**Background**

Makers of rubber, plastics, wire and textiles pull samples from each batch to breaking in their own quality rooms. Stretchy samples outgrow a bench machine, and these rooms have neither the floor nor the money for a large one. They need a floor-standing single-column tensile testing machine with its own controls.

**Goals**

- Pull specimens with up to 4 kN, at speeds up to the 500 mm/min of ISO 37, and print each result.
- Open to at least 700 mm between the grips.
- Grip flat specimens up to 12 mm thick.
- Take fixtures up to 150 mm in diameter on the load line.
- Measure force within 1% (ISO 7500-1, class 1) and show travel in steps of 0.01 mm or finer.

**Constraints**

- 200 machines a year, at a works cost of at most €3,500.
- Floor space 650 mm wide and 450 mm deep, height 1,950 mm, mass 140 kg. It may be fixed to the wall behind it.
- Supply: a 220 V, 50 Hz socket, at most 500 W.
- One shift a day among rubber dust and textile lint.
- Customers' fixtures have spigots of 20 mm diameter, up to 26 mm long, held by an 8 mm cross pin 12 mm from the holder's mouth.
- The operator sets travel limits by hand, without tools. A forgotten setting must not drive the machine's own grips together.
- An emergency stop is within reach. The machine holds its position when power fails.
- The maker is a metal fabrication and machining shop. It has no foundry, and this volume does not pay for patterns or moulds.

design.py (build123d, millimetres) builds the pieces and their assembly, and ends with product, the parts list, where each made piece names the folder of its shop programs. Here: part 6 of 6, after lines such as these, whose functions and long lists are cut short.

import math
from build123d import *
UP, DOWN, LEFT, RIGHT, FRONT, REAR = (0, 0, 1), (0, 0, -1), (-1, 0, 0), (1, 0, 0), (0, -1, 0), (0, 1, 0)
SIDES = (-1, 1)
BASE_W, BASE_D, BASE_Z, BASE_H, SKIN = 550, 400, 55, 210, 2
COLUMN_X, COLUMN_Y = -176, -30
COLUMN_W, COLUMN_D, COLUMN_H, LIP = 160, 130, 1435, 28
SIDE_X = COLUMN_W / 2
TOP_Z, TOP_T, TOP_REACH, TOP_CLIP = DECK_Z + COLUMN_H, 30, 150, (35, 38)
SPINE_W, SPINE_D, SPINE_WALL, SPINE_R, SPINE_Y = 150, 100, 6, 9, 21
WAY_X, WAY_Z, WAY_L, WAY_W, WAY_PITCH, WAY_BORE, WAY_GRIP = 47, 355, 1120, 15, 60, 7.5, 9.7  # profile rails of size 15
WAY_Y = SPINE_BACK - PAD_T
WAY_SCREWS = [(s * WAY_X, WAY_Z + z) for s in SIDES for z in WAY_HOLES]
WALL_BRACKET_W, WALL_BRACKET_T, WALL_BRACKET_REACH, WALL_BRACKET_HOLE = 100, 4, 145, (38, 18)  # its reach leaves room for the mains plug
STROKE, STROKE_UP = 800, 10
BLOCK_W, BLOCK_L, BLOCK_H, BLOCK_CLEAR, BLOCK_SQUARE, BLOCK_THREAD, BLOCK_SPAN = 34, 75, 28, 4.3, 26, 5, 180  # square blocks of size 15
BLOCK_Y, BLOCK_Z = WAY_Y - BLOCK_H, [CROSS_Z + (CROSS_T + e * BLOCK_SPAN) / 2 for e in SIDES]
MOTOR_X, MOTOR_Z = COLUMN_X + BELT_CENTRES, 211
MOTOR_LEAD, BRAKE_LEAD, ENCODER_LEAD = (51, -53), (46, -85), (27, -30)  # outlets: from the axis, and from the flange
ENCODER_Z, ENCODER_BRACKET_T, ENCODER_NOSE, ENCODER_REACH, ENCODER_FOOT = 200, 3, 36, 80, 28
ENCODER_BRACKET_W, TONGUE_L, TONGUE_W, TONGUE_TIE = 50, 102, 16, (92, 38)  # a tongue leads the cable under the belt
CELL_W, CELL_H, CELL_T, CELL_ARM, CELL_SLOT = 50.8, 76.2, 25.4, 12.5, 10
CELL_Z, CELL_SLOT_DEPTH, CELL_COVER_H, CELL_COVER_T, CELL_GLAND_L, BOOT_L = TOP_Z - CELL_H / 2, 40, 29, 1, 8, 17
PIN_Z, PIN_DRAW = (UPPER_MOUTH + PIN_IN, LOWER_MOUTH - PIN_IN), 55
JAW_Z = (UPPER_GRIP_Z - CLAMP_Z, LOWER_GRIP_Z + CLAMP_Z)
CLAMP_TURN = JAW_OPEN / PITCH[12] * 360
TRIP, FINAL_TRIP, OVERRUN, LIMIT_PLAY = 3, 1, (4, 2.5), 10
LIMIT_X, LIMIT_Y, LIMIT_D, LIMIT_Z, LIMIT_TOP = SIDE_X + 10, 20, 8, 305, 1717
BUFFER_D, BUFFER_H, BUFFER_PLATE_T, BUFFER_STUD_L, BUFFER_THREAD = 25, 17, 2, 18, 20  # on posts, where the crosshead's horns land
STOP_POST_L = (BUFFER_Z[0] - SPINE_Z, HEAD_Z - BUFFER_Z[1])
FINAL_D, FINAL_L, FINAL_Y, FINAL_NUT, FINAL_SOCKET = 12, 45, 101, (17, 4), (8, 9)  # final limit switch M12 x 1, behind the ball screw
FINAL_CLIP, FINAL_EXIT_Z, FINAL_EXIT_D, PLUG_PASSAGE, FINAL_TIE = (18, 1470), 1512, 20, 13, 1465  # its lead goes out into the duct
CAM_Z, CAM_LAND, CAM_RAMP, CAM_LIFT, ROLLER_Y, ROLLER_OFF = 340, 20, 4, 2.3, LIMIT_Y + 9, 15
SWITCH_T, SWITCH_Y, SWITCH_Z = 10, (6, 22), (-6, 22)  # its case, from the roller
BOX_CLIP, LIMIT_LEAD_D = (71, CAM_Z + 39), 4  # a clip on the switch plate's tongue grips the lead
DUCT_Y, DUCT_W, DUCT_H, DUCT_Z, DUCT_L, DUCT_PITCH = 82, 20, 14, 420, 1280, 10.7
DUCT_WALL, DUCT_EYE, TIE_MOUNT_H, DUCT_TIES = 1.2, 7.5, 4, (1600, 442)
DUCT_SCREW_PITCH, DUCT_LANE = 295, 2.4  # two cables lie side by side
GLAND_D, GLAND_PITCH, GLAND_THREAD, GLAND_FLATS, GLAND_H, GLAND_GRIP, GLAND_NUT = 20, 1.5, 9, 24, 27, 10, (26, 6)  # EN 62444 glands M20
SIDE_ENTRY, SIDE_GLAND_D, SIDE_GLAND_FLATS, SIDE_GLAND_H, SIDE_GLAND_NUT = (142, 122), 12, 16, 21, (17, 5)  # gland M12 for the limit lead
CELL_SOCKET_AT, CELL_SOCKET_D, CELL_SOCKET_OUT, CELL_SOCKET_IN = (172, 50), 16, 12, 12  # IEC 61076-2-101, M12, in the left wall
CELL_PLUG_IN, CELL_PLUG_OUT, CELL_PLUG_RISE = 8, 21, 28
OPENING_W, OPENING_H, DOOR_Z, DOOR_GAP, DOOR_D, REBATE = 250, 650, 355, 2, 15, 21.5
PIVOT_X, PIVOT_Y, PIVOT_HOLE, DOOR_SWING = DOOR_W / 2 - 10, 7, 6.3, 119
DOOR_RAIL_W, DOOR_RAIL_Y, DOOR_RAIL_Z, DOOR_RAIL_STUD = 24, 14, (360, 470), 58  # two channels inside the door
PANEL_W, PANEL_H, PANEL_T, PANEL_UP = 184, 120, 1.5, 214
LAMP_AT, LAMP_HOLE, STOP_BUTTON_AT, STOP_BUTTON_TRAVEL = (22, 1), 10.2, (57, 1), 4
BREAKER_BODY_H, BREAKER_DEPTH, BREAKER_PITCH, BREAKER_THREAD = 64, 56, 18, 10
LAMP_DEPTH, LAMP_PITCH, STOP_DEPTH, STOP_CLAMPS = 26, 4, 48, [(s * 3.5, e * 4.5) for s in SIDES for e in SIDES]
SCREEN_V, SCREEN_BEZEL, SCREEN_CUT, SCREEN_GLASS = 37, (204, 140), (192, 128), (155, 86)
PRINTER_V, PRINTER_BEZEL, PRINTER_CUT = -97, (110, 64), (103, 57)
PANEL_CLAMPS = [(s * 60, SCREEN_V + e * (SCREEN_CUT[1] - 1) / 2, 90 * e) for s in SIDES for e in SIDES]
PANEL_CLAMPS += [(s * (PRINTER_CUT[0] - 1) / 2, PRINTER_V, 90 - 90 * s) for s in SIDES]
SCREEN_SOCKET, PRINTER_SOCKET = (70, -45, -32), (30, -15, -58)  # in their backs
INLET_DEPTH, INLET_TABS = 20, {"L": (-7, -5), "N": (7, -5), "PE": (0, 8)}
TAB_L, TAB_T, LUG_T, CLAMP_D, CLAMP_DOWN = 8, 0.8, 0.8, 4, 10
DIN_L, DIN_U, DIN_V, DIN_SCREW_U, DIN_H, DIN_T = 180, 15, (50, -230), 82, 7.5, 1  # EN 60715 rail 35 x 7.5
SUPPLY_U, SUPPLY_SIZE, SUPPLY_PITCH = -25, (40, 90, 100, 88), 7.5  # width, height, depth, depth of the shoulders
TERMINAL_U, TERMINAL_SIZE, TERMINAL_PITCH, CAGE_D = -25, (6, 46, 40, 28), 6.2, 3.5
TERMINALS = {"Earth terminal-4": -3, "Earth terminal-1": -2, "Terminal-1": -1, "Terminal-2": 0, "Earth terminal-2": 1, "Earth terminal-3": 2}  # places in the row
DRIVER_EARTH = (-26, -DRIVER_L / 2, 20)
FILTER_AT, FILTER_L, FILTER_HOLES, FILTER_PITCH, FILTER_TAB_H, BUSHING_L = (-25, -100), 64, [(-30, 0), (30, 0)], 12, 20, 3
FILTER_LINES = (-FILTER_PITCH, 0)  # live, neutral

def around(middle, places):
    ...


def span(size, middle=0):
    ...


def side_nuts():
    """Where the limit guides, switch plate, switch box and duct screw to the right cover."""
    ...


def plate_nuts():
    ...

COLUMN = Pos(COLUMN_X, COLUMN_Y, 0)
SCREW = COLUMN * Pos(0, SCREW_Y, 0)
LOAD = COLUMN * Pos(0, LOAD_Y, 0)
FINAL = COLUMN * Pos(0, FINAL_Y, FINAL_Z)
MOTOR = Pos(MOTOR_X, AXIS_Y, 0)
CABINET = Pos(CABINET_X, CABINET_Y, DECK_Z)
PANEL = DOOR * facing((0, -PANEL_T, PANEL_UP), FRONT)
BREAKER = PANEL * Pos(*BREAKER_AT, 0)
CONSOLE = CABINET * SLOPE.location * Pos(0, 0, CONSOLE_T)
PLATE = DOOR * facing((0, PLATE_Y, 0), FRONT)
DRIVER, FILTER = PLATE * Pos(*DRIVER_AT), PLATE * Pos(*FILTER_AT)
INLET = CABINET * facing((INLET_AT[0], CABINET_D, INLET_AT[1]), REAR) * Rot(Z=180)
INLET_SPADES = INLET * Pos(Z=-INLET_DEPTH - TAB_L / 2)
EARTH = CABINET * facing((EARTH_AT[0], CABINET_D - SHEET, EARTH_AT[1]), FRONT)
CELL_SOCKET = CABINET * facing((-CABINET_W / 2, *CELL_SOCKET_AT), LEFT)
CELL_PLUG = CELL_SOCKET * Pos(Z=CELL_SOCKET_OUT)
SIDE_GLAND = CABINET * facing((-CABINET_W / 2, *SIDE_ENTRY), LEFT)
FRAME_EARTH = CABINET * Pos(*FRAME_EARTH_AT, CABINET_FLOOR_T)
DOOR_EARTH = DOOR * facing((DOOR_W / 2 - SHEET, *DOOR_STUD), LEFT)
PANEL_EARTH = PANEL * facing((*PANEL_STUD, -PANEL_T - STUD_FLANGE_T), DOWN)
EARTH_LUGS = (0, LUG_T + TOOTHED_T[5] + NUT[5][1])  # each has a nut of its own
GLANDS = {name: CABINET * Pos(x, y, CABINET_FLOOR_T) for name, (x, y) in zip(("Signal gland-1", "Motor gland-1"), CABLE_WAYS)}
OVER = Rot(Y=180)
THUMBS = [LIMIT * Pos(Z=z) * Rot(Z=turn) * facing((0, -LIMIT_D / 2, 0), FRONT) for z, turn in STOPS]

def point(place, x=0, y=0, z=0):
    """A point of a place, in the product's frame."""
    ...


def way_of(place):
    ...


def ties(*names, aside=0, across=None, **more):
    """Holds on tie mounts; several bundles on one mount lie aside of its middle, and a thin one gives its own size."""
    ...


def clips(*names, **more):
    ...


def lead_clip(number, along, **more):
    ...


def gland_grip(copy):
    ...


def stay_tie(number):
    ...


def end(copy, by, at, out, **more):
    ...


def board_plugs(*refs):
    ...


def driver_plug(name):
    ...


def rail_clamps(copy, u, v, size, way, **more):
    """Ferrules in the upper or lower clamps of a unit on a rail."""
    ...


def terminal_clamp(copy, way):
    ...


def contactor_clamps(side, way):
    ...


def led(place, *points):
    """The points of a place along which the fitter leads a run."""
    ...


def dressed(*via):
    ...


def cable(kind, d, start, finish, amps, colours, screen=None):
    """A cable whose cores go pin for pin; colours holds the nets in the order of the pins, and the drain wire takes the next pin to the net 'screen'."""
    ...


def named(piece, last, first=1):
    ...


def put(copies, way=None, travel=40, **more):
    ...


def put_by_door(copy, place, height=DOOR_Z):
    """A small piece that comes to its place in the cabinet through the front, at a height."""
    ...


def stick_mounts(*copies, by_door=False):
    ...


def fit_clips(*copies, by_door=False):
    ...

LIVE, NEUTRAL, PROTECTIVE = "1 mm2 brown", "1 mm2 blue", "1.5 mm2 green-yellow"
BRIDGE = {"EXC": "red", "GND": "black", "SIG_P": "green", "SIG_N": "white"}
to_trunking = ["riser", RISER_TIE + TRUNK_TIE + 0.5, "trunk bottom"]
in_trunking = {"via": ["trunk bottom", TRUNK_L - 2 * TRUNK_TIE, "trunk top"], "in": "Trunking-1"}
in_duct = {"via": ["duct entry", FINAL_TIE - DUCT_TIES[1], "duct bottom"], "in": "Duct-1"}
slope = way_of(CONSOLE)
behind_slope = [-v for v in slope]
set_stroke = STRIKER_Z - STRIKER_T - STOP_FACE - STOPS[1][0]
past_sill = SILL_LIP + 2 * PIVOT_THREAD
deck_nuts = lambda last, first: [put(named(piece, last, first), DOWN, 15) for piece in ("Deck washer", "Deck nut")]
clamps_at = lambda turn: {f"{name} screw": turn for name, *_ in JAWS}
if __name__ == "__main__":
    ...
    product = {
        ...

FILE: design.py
        # Supplies:
        #   220 V 50 Hz, 2 A: inlet (T 4 A), breaker on the door, terminals, filter; from there the 24 V supply and, through the contactor, the motor driver.
        #   24 V, fused at 2.5 A on the controller board: touchscreen, printer, lamp, limit switches; contactor coil and brake through the stop button.
        #   The stop button's second contact clears a latch, which bars steps, coil and brake; only a new start with the contactor's mirror contact shut sets it.
        #   5 V from the board: load cell, encoder, the driver's inputs.
        #   Earth: inlet, stud in the rear wall, earth terminals; from there load frame, door, switch panel, filter, supply, driver and motor.
        #   The board's six screws earth 0 V and the signal cables' screens on the mounting plate; the motor cable's screen is earthed at both ends and in its gland.
        "harnesses": [{
            "name": "Cell", "after": "Cell plug-1",  # the cell comes off with its cable: the plug is unscrewed, and the duct's lid lifted
            "ends": {
                "cell": end("Cell boot-1", "mould", point(LOAD, CELL_W / 2 + CELL_GLAND_L + BOOT_L, 0, CELL_Z), RIGHT),
                "plug": end("Cell socket-1", "M12 5", point(CELL_PLUG, 0, -CELL_PLUG_RISE, CELL_PLUG_OUT), UP, drawn="Cell plug-1"),
            },
            "holds": ties("duct top", "duct entry", "duct bottom", aside=-DUCT_LANE),
            "runs": [
                ["cell", 262, *led(COLUMN, (86, -78, CELL_Z), (106, -42, CELL_Z), (106, 10, CELL_Z), (93, 55, 1668), (89, 74, 1659)), "duct top"],
                {"via": ["duct top", DUCT_TIES[0] - FINAL_TIE, "duct entry"], "in": "Duct-1"}, in_duct,
                ["duct bottom", 108, "plug"],
            ],
            "cables": [cable("4x0.14 screened cable", 4.4, "cell", "plug", 0.015, BRIDGE, screen="GND")],
        }, {
            "name": "Cell socket", "after": "Plate screw-1",
            "ends": {"socket": end("Cell socket-1", "mould", point(CELL_SOCKET, z=-CELL_SOCKET_IN), RIGHT), **board_plugs("J2")},
            "holds": ties("riser", "trunk bottom", "trunk top", aside=2.5, across=4.6),
            "runs": [["socket", 150, "riser"], to_trunking, in_trunking, ["trunk top", 125, "J2"]],
            "cables": [cable("4x0.14 screened cable", 4.4, "socket", "J2", 0.015, BRIDGE, screen="GND")],
        }, {
            # The final switch's lead is plugged and clipped in the open spine; its free end is threaded through grommet, cover and duct as these go on.
            "name": "Limits", "after": "Plate screw-1",
            "ends": {
                **{name: end(f"Limit switch-{k}", "solder", point(COLUMN, LIMIT_X + 2, ROLLER_Y + SWITCH_Y[1], CAM_Z + e * (ROLLER_OFF + sum(SWITCH_Z) / 2)), REAR, row=UP, pitch=6)
                   for k, name, e in ((1, "upper", 1), (2, "lower", -1))},
                "final": end("Final switch-1", "M8 4", point(FINAL, z=FINAL_L + FINAL_SOCKET[1]), UP, row=RIGHT, after="Lead clip-1"),
                "jacket": {"by": "strip", "at": point(COLUMN, SIDE_X + DUCT_EYE, DUCT_Y - DUCT_LANE, DUCT_Z + 6), "along": DOWN},
                **board_plugs("J4"),
            },
            "holds": {
                **ties("riser", "trunk bottom", "trunk top", aside=6.5, across=LIMIT_LEAD_D), **ties("duct entry", "duct bottom", aside=DUCT_LANE),
                "spine": lead_clip(1, UP, after="Lead clip screw-1"), "box": lead_clip(2, REAR),
                "fork": {"at": point(COLUMN, LIMIT_X, BOX_CLIP[0] - 13, BOX_CLIP[1] + 1), "along": UP},
                "outside": {"at": point(SIDE_GLAND, z=SIDE_GLAND_H + 12), "along": RIGHT},
                "gland": {"by": "Side gland-1", "at": point(SIDE_GLAND, z=SIDE_GLAND_H - GLAND_GRIP / 2), "along": RIGHT},
            },
            "runs": [
                ["upper", 21, "fork"], dressed("lower", 74, *led(COLUMN, (92, 63, 317), (95, 63, 360)), "fork"), ["fork", 19, "box"],
                ["final", 43, "spine", 148, *led(COLUMN, (25, 95, 1505), (55, DUCT_Y, FINAL_EXIT_Z), (SPINE_W / 2, DUCT_Y, FINAL_EXIT_Z)), "duct entry"],
                in_duct, ["duct bottom", 16, "jacket"], {"via": ["jacket", 40, "outside"], "cover": "sleeve"},
                {"via": ["box", 30, "outside", 17, "gland", 145, point(SIDE_GLAND, z=-2 * GLAND_THREAD), "riser"], "cover": "sleeve"},
                to_trunking, in_trunking, ["trunk top", 80, "J4"],
            ],
            "wires": [["+24V", "J4.1", "lower.1", "0.25 mm2 red", 0.01], ["+24V", "lower.1", "upper.1", "0.25 mm2 red", 0.005],
                      ["ROD_UP", "upper.2", "jacket.1", "0.25 mm2 white", 0.005], ["LIMIT_UP", "J4.2", "jacket.2", "0.25 mm2 grey", 0.005],
                      ["LIMIT_DOWN", "J4.3", "lower.2", "0.25 mm2 violet", 0.005]],
            "cables": [cable("2x0.25 cable", 4.2, "final", "jacket", 0.005, {"ROD_UP": "white", "LIMIT_UP": "grey"})],
        }, {
            "name": "Base", "after": "Plate screw-1",
            "ends": {
                "encoder": end("Encoder case-1", "mould", point(SCREW, ENCODER_LEAD[0], 0, ENCODER_Z + ENCODER_LEAD[1]), RIGHT),
                "brake": end("Motor case-1", "mould", point(MOTOR, 0, BRAKE_LEAD[0], MOTOR_Z + BRAKE_LEAD[1]), REAR),
                **board_plugs("J3", "J5"),
            },
            "holds": {"tongue": {"tie": "Encoder bracket-1", "at": point(SCREW, *TONGUE_TIE, ENCODER_Z - 2.3), "along": RIGHT},
                      "stay": stay_tie(1), "gland": gland_grip("Signal gland-1"), **ties("riser", "trunk bottom", "trunk top", aside=-4.5)},
            "runs": [["encoder", 85, "tongue", 125, "stay"], ["brake", 148, "stay"], ["stay", 73, "gland", 141, "riser"],
                     to_trunking, in_trunking, ["trunk top", 104, "J3"], ["trunk top", 68, "J5"]],
            "cables": [cable("4x0.14 screened cable", 4.4, "encoder", "J3", 0.05, {"+5V": "red", "GND": "black", "ENC_A": "green", "ENC_B": "white"}, screen="GND"),
                       cable("2x0.5 cable", 5, "brake", "J5", 0.25, {"+24V_RUN": "orange", "BRAKE": "white"})],
        }, {
            "name": "Motor", "after": "Plate screw-1",
            "ends": {"motor": end("Motor case-1", "mould", point(MOTOR, MOTOR_LEAD[0], 0, MOTOR_Z + MOTOR_LEAD[1]), RIGHT), "driver": driver_plug("windings")},
            "holds": {"stay": stay_tie(2), "gland": gland_grip("Motor gland-1")},
            "runs": [["motor", 135, "stay", 72, "gland", 130, "driver"]],
            "cables": [cable("5x0.75 screened cable", 7.5, "driver", "motor", 4.2, {"A+": "red", "A-": "black", "B+": "white", "B-": "grey", "PE": "green-yellow"}, screen="PE")],
        }, {
            "name": "Mains", "after": "Earth nut-2",
            "ends": {
                "inlet": end("Mains inlet-1", "spade 4.8", point(INLET, 0, INLET_TABS["L"][1], -INLET_DEPTH), FRONT,
                             pins={pin: point(INLET_SPADES, *INLET_TABS[pin]) for pin in "LN"}),
                **{name: end("Breaker-1", "ferrule", point(BREAKER, 0, way[2] * BREAKER_BODY_H / 2, CLAMP_DOWN - BREAKER_DEPTH), way, row=RIGHT, pitch=BREAKER_PITCH,
                            after="Panel screw-1") for name, way in (("line", UP), ("load", DOWN))},
                "live": terminal_clamp("Terminal-1", DOWN), "neutral": terminal_clamp("Terminal-2", DOWN), **{f"earth {k}": terminal_clamp(f"Earth terminal-{k}", DOWN) for k in (1, 2)},
                "door": end("Door earth stud-1", "ring M4", point(DOOR_EARTH), DOWN, row=LEFT, after="Door pivot-2"),
                "panel": end("Panel earth stud-1", "ring M4", point(PANEL_EARTH), LEFT, row=REAR, after="Panel screw-1"),
            },
            "holds": {**ties("floor rear", "floor"), **clips("sill"), **clips("door low", after="Door pivot-2"),
                      "door high": {"tie": "Door rail-2", "at": point(CABINET, 0, DOOR_RAIL_Y + 3.8, DOOR_RAIL_Z[1]), "along": UP, "after": "Door pivot-2"},
                      "strip": {"at": point(PLATE, TERMINAL_U - TERMINAL_PITCH / 2, -295, 30), "along": DOWN}},
            "runs": [
                ["inlet", 145, "floor"],
                ["live", 38, "strip"], ["neutral", 38, "strip"], ["earth 1", 40, "strip"], ["earth 2", 40, "strip"],
                {"via": ["strip", 80, "floor rear", 122, "floor"], "cover": "ties"},
                {"via": ["floor", 80, "sill", 355, point(CABINET, 60, 60, 200), "door low"], "cover": "spiral"},
                ["door low", 90, "door"], ["door high", 95, "panel"],
                {"via": ["door low", 145, "door high"], "cover": "ties"},
                dressed("door high", 104, *led(CABINET, (0, 18, 495), (-40, 44.5, 510)), "load"),
                dressed("door high", 231, *led(CABINET, (0, 18, 495), (4, 44.5, 540), (4, 44.5, 636), (-40, 44.5, 636)), "line"),
            ],
            "wires": [["L_IN", "inlet.L", "line.1", LIVE, 2], ["N_IN", "inlet.N", "line.2", NEUTRAL, 2],
                      ["L", "load.1", "live.1", LIVE, 2], ["N", "load.2", "neutral.1", NEUTRAL, 2],
                      ["PE", "earth 1.1", "door.1", PROTECTIVE], ["PE", "earth 2.1", "panel.1", PROTECTIVE]],
        }, {
            "name": "Earth", "after": "Plate screw-1",
            "ends": {
                "inlet": end("Mains inlet-1", "spade 4.8", point(INLET_SPADES, *INLET_TABS["PE"]), FRONT),
                "first": end("Earth stud-1", "ring M5", point(EARTH, z=EARTH_LUGS[0]), RIGHT, row=FRONT),
                "second": end("Earth stud-1", "ring M5", point(EARTH, z=EARTH_LUGS[1]), LEFT, row=FRONT, after="Earth nut-1"),
                "rail": terminal_clamp("Earth terminal-3", DOWN),
            },
            "runs": [["inlet", 110, "first"], ["second", 84, "rail"]],
            "wires": [["PE", "inlet.1", "first.1", PROTECTIVE], ["PE", "second.1", "rail.1", PROTECTIVE]],
        }, {
            "name": "Frame earth", "after": "Frame earth screw-1",
            "ends": {"rail": terminal_clamp("Earth terminal-4", DOWN), "deck": end("Frame earth screw-1", "ring M5", point(FRAME_EARTH), REAR, row=UP)},
            "runs": [["rail", 130, "deck"]],
            "wires": [["PE", "rail.1", "deck.1", PROTECTIVE]],
        }, {
            "name": "Plate mains", "after": "Board screw-1",
            "ends": {
                "live": terminal_clamp("Terminal-1", UP), "neutral": terminal_clamp("Terminal-2", UP),
                **{f"earth {k}": terminal_clamp(f"Earth terminal-{k}", UP) for k in (1, 2, 3)},
                **{f"filter {pin}": end(copy, "spade 6.3", point(FILTER, u, -(FILTER_L + TAB_L) / 2, FILTER_TAB_H), DOWN)
                   for pin, copy, u in zip(("L", "N", "PE"), (*named("Filter line", 2), "Mains filter-1"), (*FILTER_LINES, FILTER_PITCH))},
                "filtered": end("Filter core-1", "spade 6.3", point(FILTER, 0, FILTER_L / 2, FILTER_TAB_H), UP,
                                pins={pin: point(FILTER, u, (FILTER_L + TAB_L) / 2, FILTER_TAB_H) for pin, u in zip("LN", span(FILTER_PITCH))}),
                "supply": rail_clamps("Power supply-1", SUPPLY_U + SUPPLY_PITCH / 2, DIN_V[0], SUPPLY_SIZE, DOWN, pitch=SUPPLY_PITCH),
                "supply PE": rail_clamps("Power supply-1", SUPPLY_U - SUPPLY_PITCH, DIN_V[0], SUPPLY_SIZE, DOWN),
                "poles in": contactor_clamps(LEFT, UP), "poles out": contactor_clamps(LEFT, DOWN),
                "driver": driver_plug("mains"), "driver PE": end("Motor driver-1", "ferrule", point(DRIVER, *DRIVER_EARTH), DOWN),
            },
            "holds": ties("earth low", "earth high", "poles"),
            "runs": [
                ["live", 56, "filter L"], ["neutral", 56, "filter N"], ["earth 2", 56, "filter PE"],
                dressed("earth 1", 87, *led(PLATE, (-38, -180, 25), (-70, -170, 6)), "earth low", 80, "earth high", 148,
                        *led(PLATE, (-70, -25, 6), (-55, -22, 85), (-32.5, -18, 85)), "supply PE"),
                dressed("earth 3", 107, *led(PLATE, (-12.6, -184, 25), (16, -184, 25), (16, -216, 20), (42, -216, 20)), "driver PE"),
                dressed("filtered", 111, *led(PLATE, (-25, -30, 20), (-21, -25, 85)), "supply"),
                dressed("filtered", 88, *led(PLATE, (-25, -38, 20), (11, -20, 7)), "poles", 145, *led(PLATE, (11, 22, 7), (11, 50, 41), (11, 102, 41), (37, 102, 41)), "poles in"),
                ["poles out", 51, "driver"],
            ],
            "wires": [["L", "live.1", "filter L.1", LIVE, 2], ["N", "neutral.1", "filter N.1", NEUTRAL, 2], ["PE", "earth 2.1", "filter PE.1", PROTECTIVE],
                      ["L_FILTERED", "filtered.L", "supply.1", LIVE, 0.5], ["N_FILTERED", "filtered.N", "supply.2", NEUTRAL, 0.5],
                      ["L_FILTERED", "filtered.L", "poles in.1", LIVE, 1.5], ["N_FILTERED", "filtered.N", "poles in.2", NEUTRAL, 1.5],
                      ["L_DRIVE", "poles out.1", "driver.1", LIVE, 1.5], ["N_DRIVE", "poles out.2", "driver.2", NEUTRAL, 1.5],
                      ["PE", "earth 1.1", "supply PE.1", PROTECTIVE], ["PE", "earth 3.1", "driver PE.1", PROTECTIVE]],
        }, {
            "name": "Plate control", "after": "Board screw-1",
            "ends": {
                "supply": rail_clamps("Power supply-1", SUPPLY_U + SUPPLY_PITCH / 2, DIN_V[0], SUPPLY_SIZE, UP, pitch=SUPPLY_PITCH),
                "coil": contactor_clamps(RIGHT, UP), "mirror": contactor_clamps(RIGHT, DOWN), "driver": driver_plug("pulses"), **board_plugs("J1", "J6", "J7"),
            },
            "holds": ties("pulses"),
            "runs": [dressed("supply", 108, *led(PLATE, (-21, 120, 85), (-20, 124, 13)), "J1"), ["J6", 75, "coil"], ["J7", 46, "pulses", 140, "driver"],
                     dressed("J6", 204, *led(PLATE, (66, 128, 16), (78, 105, 54), (78, -2, 54), (63, -2, 41)), "mirror")],
            "wires": [["+24V_IN", "supply.1", "J1.1", "0.75 mm2 red", 1.6], ["GND", "supply.2", "J1.2", "0.75 mm2 black", 1.6],
                      ["+24V_RUN", "J6.1", "coil.1", "0.5 mm2 red", 0.13], ["COIL", "J6.2", "coil.2", "0.5 mm2 white", 0.13],
                      ["+24V", "J6.3", "mirror.1", "0.5 mm2 red", 0.005], ["DROPPED", "J6.4", "mirror.2", "0.5 mm2 violet", 0.005]],
            "cables": [cable("4x0.14 screened cable", 4.4, "J7", "driver", 0.03, {"+5V": "red", "STEP": "white", "DIR": "green", "ENABLE": "black"}, screen="GND")],
        }, {
            "name": "Door", "after": "Panel screw-1",
            "ends": {
                "lamp": end("Lamp-1", "lead", point(PANEL, *LAMP_AT, -LAMP_DEPTH), REAR, row=RIGHT, pitch=LAMP_PITCH),
                "stop": end("Stop switch-1", "ferrule", point(PANEL, *STOP_BUTTON_AT, -STOP_DEPTH), REAR,
                            pins={pin: point(PANEL, u, v, -STOP_DEPTH) for pin, (u, v) in zip(("11", "12", "21", "22"), around(STOP_BUTTON_AT, STOP_CLAMPS))}),
                **board_plugs("J8"),
            },
            "holds": clips("right wall", "panel"),
            "runs": [{"via": ["J8", 85, "right wall", 300, point(CABINET, 95, 95, 400), "panel"], "cover": "spiral"},
                     ["panel", 135, point(CABINET, 32, 44, 548), "lamp"], {"via": ["panel", 135, point(CABINET, 60, 68, 548), "stop"], "cover": "ties"}],
            "wires": [["+24V", "J8.1", "lamp.1", "0.5 mm2 red", 0.02], ["GND", "J8.2", "lamp.2", "0.5 mm2 black", 0.02],
                      ["+24V", "J8.3", "stop.11", "0.5 mm2 red", 0.4], ["+24V_RUN", "J8.4", "stop.12", "0.5 mm2 orange", 0.4],
                      ["+24V", "J8.5", "stop.21", "0.5 mm2 red", 0.005], ["STOP", "J8.6", "stop.22", "0.5 mm2 white", 0.005]],
        }, {
            "name": "Console", "after": "Panel screw-1",
            "ends": {
                "display": end("Touchscreen-1", "pluggable 3.81 5", point(CONSOLE * Pos(Y=SCREEN_V), *SCREEN_SOCKET), behind_slope, row=RIGHT),
                "print head": end("Printer-1", "JST XH 5", point(CONSOLE * Pos(Y=PRINTER_V), *PRINTER_SOCKET), behind_slope, row=RIGHT),
                **board_plugs("J9", "J10"),
            },
            "holds": ties("screen", "printer"),
            "runs": [["J9", 106, "screen", 260, "display"], ["J10", 77, "printer", 230, "print head"]],
            "cables": [cable("4x0.25 screened cable", 5.3, "J9", "display", 0.3, {"+24V": "red", "GND": "black", "RS485_A": "green", "RS485_B": "white"}, screen="GND"),
                       cable("4x0.25 screened cable", 5.3, "J10", "print head", 0.85, {"+24V": "red", "GND": "black", "PRINT_DATA": "green", "PRINT_BUSY": "white"}, screen="GND")],
        }],
        # Medium thread locker goes on all set screws, the rod stop screws, the door's pivots, the final switch's nuts, and the screws of motor, brackets,
        # belt ring, ball nut, bearing housing and bearing cap. The twelve M5 of housing and cap are tightened crosswise to 6 N m.
        "order": [
            {"group": "base", "steps": [
                put(named("Side rail", 2)), put(named("Cross rail", 2), UP, 60), put(named("Base post", 4), DOWN), put(named("Foot plate", 4), DOWN),
                put("Base skin-1", REAR, 420), put("Base front-1", FRONT), put(named("Service nut", 6), FRONT, 5)]},
            put("@base"),
            {"group": "deck", "steps": [put("Deck-1"), put(named("Deck stud", 12), DOWN), put(named("Column dowel", 2), UP), put(named("Cable stay", 2), DOWN), *deck_nuts(12, 11)]},
            put("@deck", UP, 70), *deck_nuts(8, 1),
            {"group": "crosshead", "steps": [
                put("Crosshead-1"), put(named("Crosshead horn", 2), DOWN), put(named("Crosshead horn", 4, 3), UP),
                put("Bellows bar-1", DOWN), put(named("Bar screw", 2), DOWN), put("Bellows bar-2", UP), put(named("Bar screw", 4, 3), UP)]},
            {"group": "spine", "steps": [put("Spine-1"), put(named("Rail pad", 2), FRONT, 120), put("Column foot-1", DOWN), put("Head plate-1", UP)]},
            {"group": "final switch", "steps": [
                put(["Final switch-1", "Final plunger-1"]), put("Final switch nut-1", DOWN), put("Final bracket-1", UP), put("Final switch nut-2", UP)]},
            {"group": "column", "steps": [
                put("@spine"), put(named("Top dowel", 2), UP), put(named("Guide rail", 2), FRONT, 120), put(named("Guide rail screw", len(WAY_SCREWS)), FRONT, 120),
                *[put(f"Guide block-{k}", path=[[0, 0, WAY_Z + WAY_L + BLOCK_L - z], [-s * WAY_X, 0, 0], [0, 0, -2 * BLOCK_L], [0, -120, 0]])
                  for k, (z, s) in enumerate([(z, s) for z in BLOCK_Z for s in SIDES], 1)],
                put(named("Stop post", 2), FRONT, 100), put(named("Post bolt", 2), DOWN, 50),
                put(named("Upper stop post", 2), path=[[0, 0, -STOP_POST_L[1]], [0, -100, 0]]), put(named("Post bolt", 4, 3), UP, 50),
                *[put([f"Buffer-{k}", f"Buffer plate-{k}"], path=[[0, 0, e * BUFFER_THREAD], [0, -100, 0]]) for k, e in enumerate((1, 1, -1, -1), 1)],
                put("@final switch", FRONT, 120), *[put(named(f"Final bracket {piece}", 2), FRONT, 120) for piece in ("washer", "screw")],
                put("Spine grommet-1", RIGHT, 15), put("Lead clip-1", FRONT, 120), put("Lead clip screw-1", FRONT, 120),
                put("@crosshead", FRONT, 100), put(named("Guide block screw", 16), FRONT, 100),
                put("Bearing housing-1", DOWN), put(named("Housing screw", 6), DOWN), put(["Ball screw-1", "Ball nut-1"], UP, 1560), put("Bearing spacer-1", DOWN, 125),
                *[put([f"Lower bearing inner-{k}", f"Lower bearing outer-{k}"], DOWN, 125) for k in (1, 2)],
                put("Bearing spacer-2", DOWN, 95), put("Locknut-1", DOWN, 95), put("Bearing cap-1", DOWN, 95), put(named("Bearing cap screw", 6), DOWN),
                put(named("Ball nut screw", 6), UP, 420), put(["Upper bearing inner-1", "Upper bearing outer-1"], UP), put("Circlip-1", UP, 10),
                put("Top plate-1", UP), put(named("Top bolt", 4), UP, 50)]},
            put("@column", UP, 100), put(named("Column bolt", 4), path=[[0, 0, 150], [0, -200, 0]]),
            put("Key-1", RIGHT, 10), put("Screw pulley-1", DOWN, 70), put("Screw pulley set screw-1", RIGHT, 15),
            {"group": "motor pulley", "steps": [put("Motor pulley-1"), put("Pulley flange-1", DOWN), put("Pulley flange-2", UP)]},
            {"group": "motor", "steps": [
                put("Motor bracket-1"), put(["Motor case-1", "Motor shaft-1"], DOWN, 50), put(named("Motor screw", 4), DOWN, 120),
                put("Key-2", RIGHT, 10), put("@motor pulley", UP), put("Motor pulley set screw-1", LEFT, 10)]},
            put("@motor", DOWN, 220), put("Belt-1", in_place="wound"),  # the belt is endless: it is slipped on slack and tightened by the bracket's slots
            put(named("Bracket washer", 4), DOWN), put(named("Bracket bolt", 4), DOWN),
            put("Belt ring-1", DOWN), put(named("Belt ring screw", 3), DOWN),
            put("Encoder bracket-1", DOWN, 220), *deck_nuts(10, 9), put(["Encoder case-1", "Encoder shaft-1", "Encoder tether-1"], DOWN, 170),
            put(named("Encoder washer", 2), DOWN, 150), put(named("Encoder screw", 2), DOWN, 150), put("Encoder set screw-1", path=[[30, 0, 0], [0, 0, -170]]),
            # Each bellows is glued to its strips on the bench and goes in with them
            put("Bellows foot-1", FRONT), put(named("Bellows foot screw", 2), FRONT), put([*named("Bellows end", 2), "Bellows head-1"], FRONT, 180),
            put(named("Bellows screw", 6), FRONT), put(["Lower bellows-1", "Upper bellows-1"], FRONT, 180),
            {"group": "left cover", "steps": [put("Left cover-1"), put(named("Back nut", 5), FRONT, 5)]},
            {"group": "right cover", "steps": [
                put("Right cover-1"), put(named("Back nut", 10, 6), FRONT, 5), put(named("Side nut", len(side_nuts())), LEFT)]},
            put("@left cover", LEFT), put(named("Cover screw", 4), LEFT), put("@right cover", RIGHT), put(named("Cover screw", 8, 5), RIGHT),
            put("Column back-1", REAR), put(named("Back screw", 10), REAR),
            {"group": "limit rod", "steps": [
                put("Limit rod-1"), put("Travel stop-1", UP, 400), put("Collar-3", UP, 140), put("Limit guide-2", UP, 60), put("Travel stop-2", DOWN, 570),
                *[put(copy, DOWN, 240) for copy in ("Collar-2", "Limit spring-1", "Limit guide-1", "Lower limit spring-1", "Collar-1", "Limit cam-1")],
                put([*named("Collar set screw", 3), "Top collar screw-1"], RIGHT), put(named("Rod stop screw", 2), FRONT),
                *[put([f"Thumb screw-{k}", f"Thumb knob-{k}"], way_of(place)) for k, place in enumerate(THUMBS, 1)]]},
            put("@limit rod", RIGHT), put(named("Guide screw", 4), RIGHT), put("Striker-1", RIGHT, 80), put(named("Striker screw", 2), RIGHT),
            put("Switch plate-1", RIGHT), put(named("Switch plate screw", 2), RIGHT),
            *[put([f"Limit switch-{k}", f"Switch roller-{k}"], RIGHT) for k in (1, 2)], put(named("Switch screw", 4), RIGHT),
            put("Lead clip-2", RIGHT), put("Lead clip screw-2", RIGHT),
            {"group": "switch box", "steps": [put("Switch box-1"), put("Switch box top-1", UP)]},
            put("Duct-1", RIGHT), put(named("Duct screw", 5), RIGHT), *stick_mounts("Duct-1"),
            {"group": "cabinet front", "steps": [
                put("Cabinet front-1"), put(named("Door sill", 2), REAR), put(named("Door jamb", 2), REAR), put(named("Door standoff", 2), FRONT), put("Clip stud-1", FRONT),
                put(named("Pivot block", 2), REAR), put(named("Console nut", 6), behind_slope, 5)]},
            {"group": "cabinet", "steps": [
                put("Cabinet shell-1"), put("Cabinet floor-1", DOWN), put("Clip stud-3", RIGHT),
                put(named("Inlet nut", 2), FRONT, 5), put([*named("Plate standoff", 4), "Earth stud-1"], REAR),
                put("@cabinet front", FRONT, 300), *[put_by_door(*gland) for gland in GLANDS.items()], put(named("Gland nut", 2), DOWN),
                put("Side gland-1", LEFT), put_by_door("Side gland nut-1", SIDE_GLAND * OVER),
                put("Cell socket-1", LEFT), put_by_door("Cell socket nut-1", CELL_SOCKET * OVER),
                *fit_clips("Door sill-2", "Cabinet shell-1", by_door=True),
                put("Mains inlet-1", REAR), put(named("Inlet screw", 2), REAR)]},
            put("@cabinet", UP), put(named("Cabinet bolt", 4), path=[[0, 0, 90], [0, -350, 0]]), *stick_mounts("Cabinet shell-1", "Cabinet floor-1", by_door=True),
            {"group": "mounting plate", "steps": [
                put("Mounting plate-1"), put(named("Board standoff", 6) + named("Plate nut", len(plate_nuts())), REAR),
                put(named("Mounting rail", 2), FRONT), put(named("Rail screw", 4), FRONT),
                put("Trunking-1", FRONT), put(named("Trunking screw", 3), FRONT, 50), put("Motor driver-1", FRONT),
                put(["Mains filter-1", "Filter core-1", *named("Filter line", 2)], FRONT), put(named("Unit screw", 4), FRONT),
                put(["Power supply-1", "Contactor-1"], FRONT), *[put([copy, copy.replace("-", " bar-")], FRONT) for copy in TERMINALS],
                put(named("Rail end stop", 2), FRONT), *stick_mounts("Mounting plate-1", "Trunking-1"), put("Controller board-1", FRONT), put(named("Board screw", 6), FRONT)]},
            put("@mounting plate", FRONT, 300), put(named("Plate screw", 4), FRONT),
            *[put_by_door(f"Frame earth {piece}-1", FRAME_EARTH) for piece in ("washer", "screw")],
            *[put(f"Earth {piece}-{k}", path=[[0, -150, 0], [0, 0, 80], [0, -200, 0]]) for k in (1, 2) for piece in ("washer", "nut")],
            {"group": "switch panel", "steps": [
                put("Switch panel-1"), put("Panel earth stud-1", REAR), put(["Breaker-1", "Breaker lever-1", "Test button-1"], REAR), put(named("Breaker screw", 2), FRONT),
                put("Lamp-1", FRONT), put("Lamp nut-1", REAR), put(["Stop switch-1", "Stop button-1"], FRONT, 60), put("Stop switch ring-1", REAR, 60)]},
            *[{"group": f"door rail {k}", "steps": [put(f"Door rail-{k}"), put(f"Clip stud-{2 * k}", FRONT)]} for k in (1, 2)],
            {"group": "door", "steps": [
                put("Door-1"), put(named("Panel nut", 4), REAR), put("Door earth stud-1", RIGHT), put("@door rail 1", REAR), put("@door rail 2", REAR),
                put(named("Warning label", 3), FRONT), *fit_clips(*named("Door rail", 2))]},
            put("@door", FRONT), put("Pivot washer-1", FRONT),
            *[put(f"Door pivot-{k}", path=[[0, 0, -past_sill * e], [0, 5, 0], [-PIVOT_X, 0, 0], [0, 40, 0], [0, 0, PANEL_UP - e * (OPENING_H / 2 - past_sill)], [0, -200, 0]])
              for k, e in ((1, 1), (2, -1))],
            *[put_by_door(f"Door earth {piece}-1", DOOR_EARTH, DOOR_Z + PANEL_UP) for piece in ("washer", "nut")],
            put("@switch panel", FRONT, 70), put(named("Panel screw", 4), FRONT),
            *[put(f"Door earth {piece}-2", path=[[0, 100, 0], [0, 0, 350], [0, -200, 0]]) for piece in ("washer", "nut")],
            {"group": "console", "steps": [
                put("Console plate-1"), put(["Touchscreen-1", "Screen glass-1"], slope), put(["Printer-1", "Feed button-1"], slope, 70), put("Paper-1", slope),
                *[put(f"Panel clamp-{k}", list(Plane(CONSOLE * Rot(Z=turn)).x_dir), 10) for k, (_, _, turn) in enumerate(PANEL_CLAMPS, 1)]]},
            put("@console", slope, 80), put(named("Console screw", 6), slope),
            put(["Load cell-1", "Cell boot-1", "Cell label-1"], DOWN), put("Cell bolt-1", UP), put("Cell plug-1", path=[[-10, 0, 0], [0, 120, 0]]),
            *[step for k, way, back in ((1, DOWN, UP), (2, UP, DOWN)) for step in (
                {"group": f"socket {k}", "steps": [put(f"Socket-{k}"), put(f"Socket nut-{k}", back)]}, put(f"@socket {k}", way, 20))],
            *[step for k, way in ((1, DOWN), (2, UP)) for step in (
                {"group": f"stem {k}", "steps": [put(f"Grip stem-{k}"), put(f"Lock ring-{k}", way, 50), put(f"Ring nut-{k}", way, 50), put(f"Grip nut-{k}", way, 50)]},
                put(f"@stem {k}", way, 30), put(f"Cross pin-{k}", RIGHT, PIN_DRAW))],
            *[step for k, way in ((2, UP), (1, DOWN)) for step in (
                {"group": f"grip {k}", "steps": [
                    put(f"Grip body-{k}"), put(f"Jaw-{2 * k - 1}", way), put(f"Jaw-{2 * k}", way), put(f"Clamp screw-{2 * k - 1}", LEFT), put(f"Clamp screw-{2 * k}", RIGHT),
                    put(named("Jaw set screw", 2 * k, 2 * k - 1), FRONT)]},
                put(f"@grip {k}", path=[[0, 0, 17.5 * way[2]], [0, -60, 0]]))],
            put("@switch box", path=[[20, 0, 0], [0, -250, 0]]), put(named("Box screw", 2), path=[[10, 0, 0], [0, 160, 0]]),
            put("Duct lid-1", RIGHT, 10), put("Trunking lid-1", FRONT, 10), put(named("Door screw", 2), FRONT),
            put("Base floor-1", DOWN, 20), put(named("Floor screw", 4), DOWN, 15), put("Service cover-1", REAR), put(named("Service screw", 6), REAR),
            *[step for k in range(1, 5) for step in (
                {"group": f"foot {k}", "steps": [put([f"Foot pad-{k}", f"Foot stud-{k}"]), put(f"Foot nut-{k}", UP, 50)]}, put(f"@foot {k}", DOWN))],
            put("Wall bracket-1", REAR), put(named("Wall bracket screw", 2), path=[[0, 40, 0], [0, 0, 60]]),
        ],
        "show": [
            {"light": True, "seconds": 0.2},
            {"move": clamps_at(CLAMP_TURN), "seconds": 0.7},
            {"move": clamps_at(0), "seconds": 0.7},
            {"move": {"crosshead": -set_stroke}, "seconds": 2.8, "steady": True},
            {"move": {"crosshead": -set_stroke - TRIP, "limit rod": -TRIP}, "seconds": 0.3},  # the striker takes the rod along, and the cam trips the switch
            {"move": {"crosshead": -set_stroke, "limit rod": 0}, "seconds": 0.2},
            {"move": {"crosshead": 0}, "seconds": 1.6},
        ],
        "spec": {
            "size": [BASE_W, BASE_D / 2 + COLUMN_Y + COLUMN_D + WALL_BRACKET_REACH, TOP_Z + TOP_T],
            "grams": 133000,
            "volts": 220,
            "watts": 400,
            "mates": [["Crosshead-1", "nut housing 25"], ["Motor bracket-1", "NEMA 34 mount"], ["Bearing housing-1", "housing seat 7204"], ["Top plate-1", "housing seat 6004"],
                      ["Screw pulley-1", "keyed hub 17"], ["Motor pulley-1", "keyed hub 14"], ["Switch panel-1", "22 hole"], ["Cell socket-1", "M12 female"],
                      ["Rail pad-2", "rail bed 15", point(COLUMN, WAY_X, WAY_Y, WAY_Z + WAY_L / 2), FRONT],
                      ["Crosshead horn-4", "square block 15 table", point(COLUMN, WAY_X, BLOCK_Y, BLOCK_Z[1]), REAR]],
            "work": [{"drive": "crosshead", "by": "motor", "out": "crosshead", "travel": STROKE, "newtons": 4900, "rated": 6000}],
            "loads": [{"on": "Grip body-1", "newtons": 4900, "way": DOWN, "at": point(LOAD, z=JAW_Z[0])},
                      {"on": "Grip body-2", "newtons": 4900, "way": UP, "at": point(LOAD, z=JAW_Z[1])}],
        },
    }
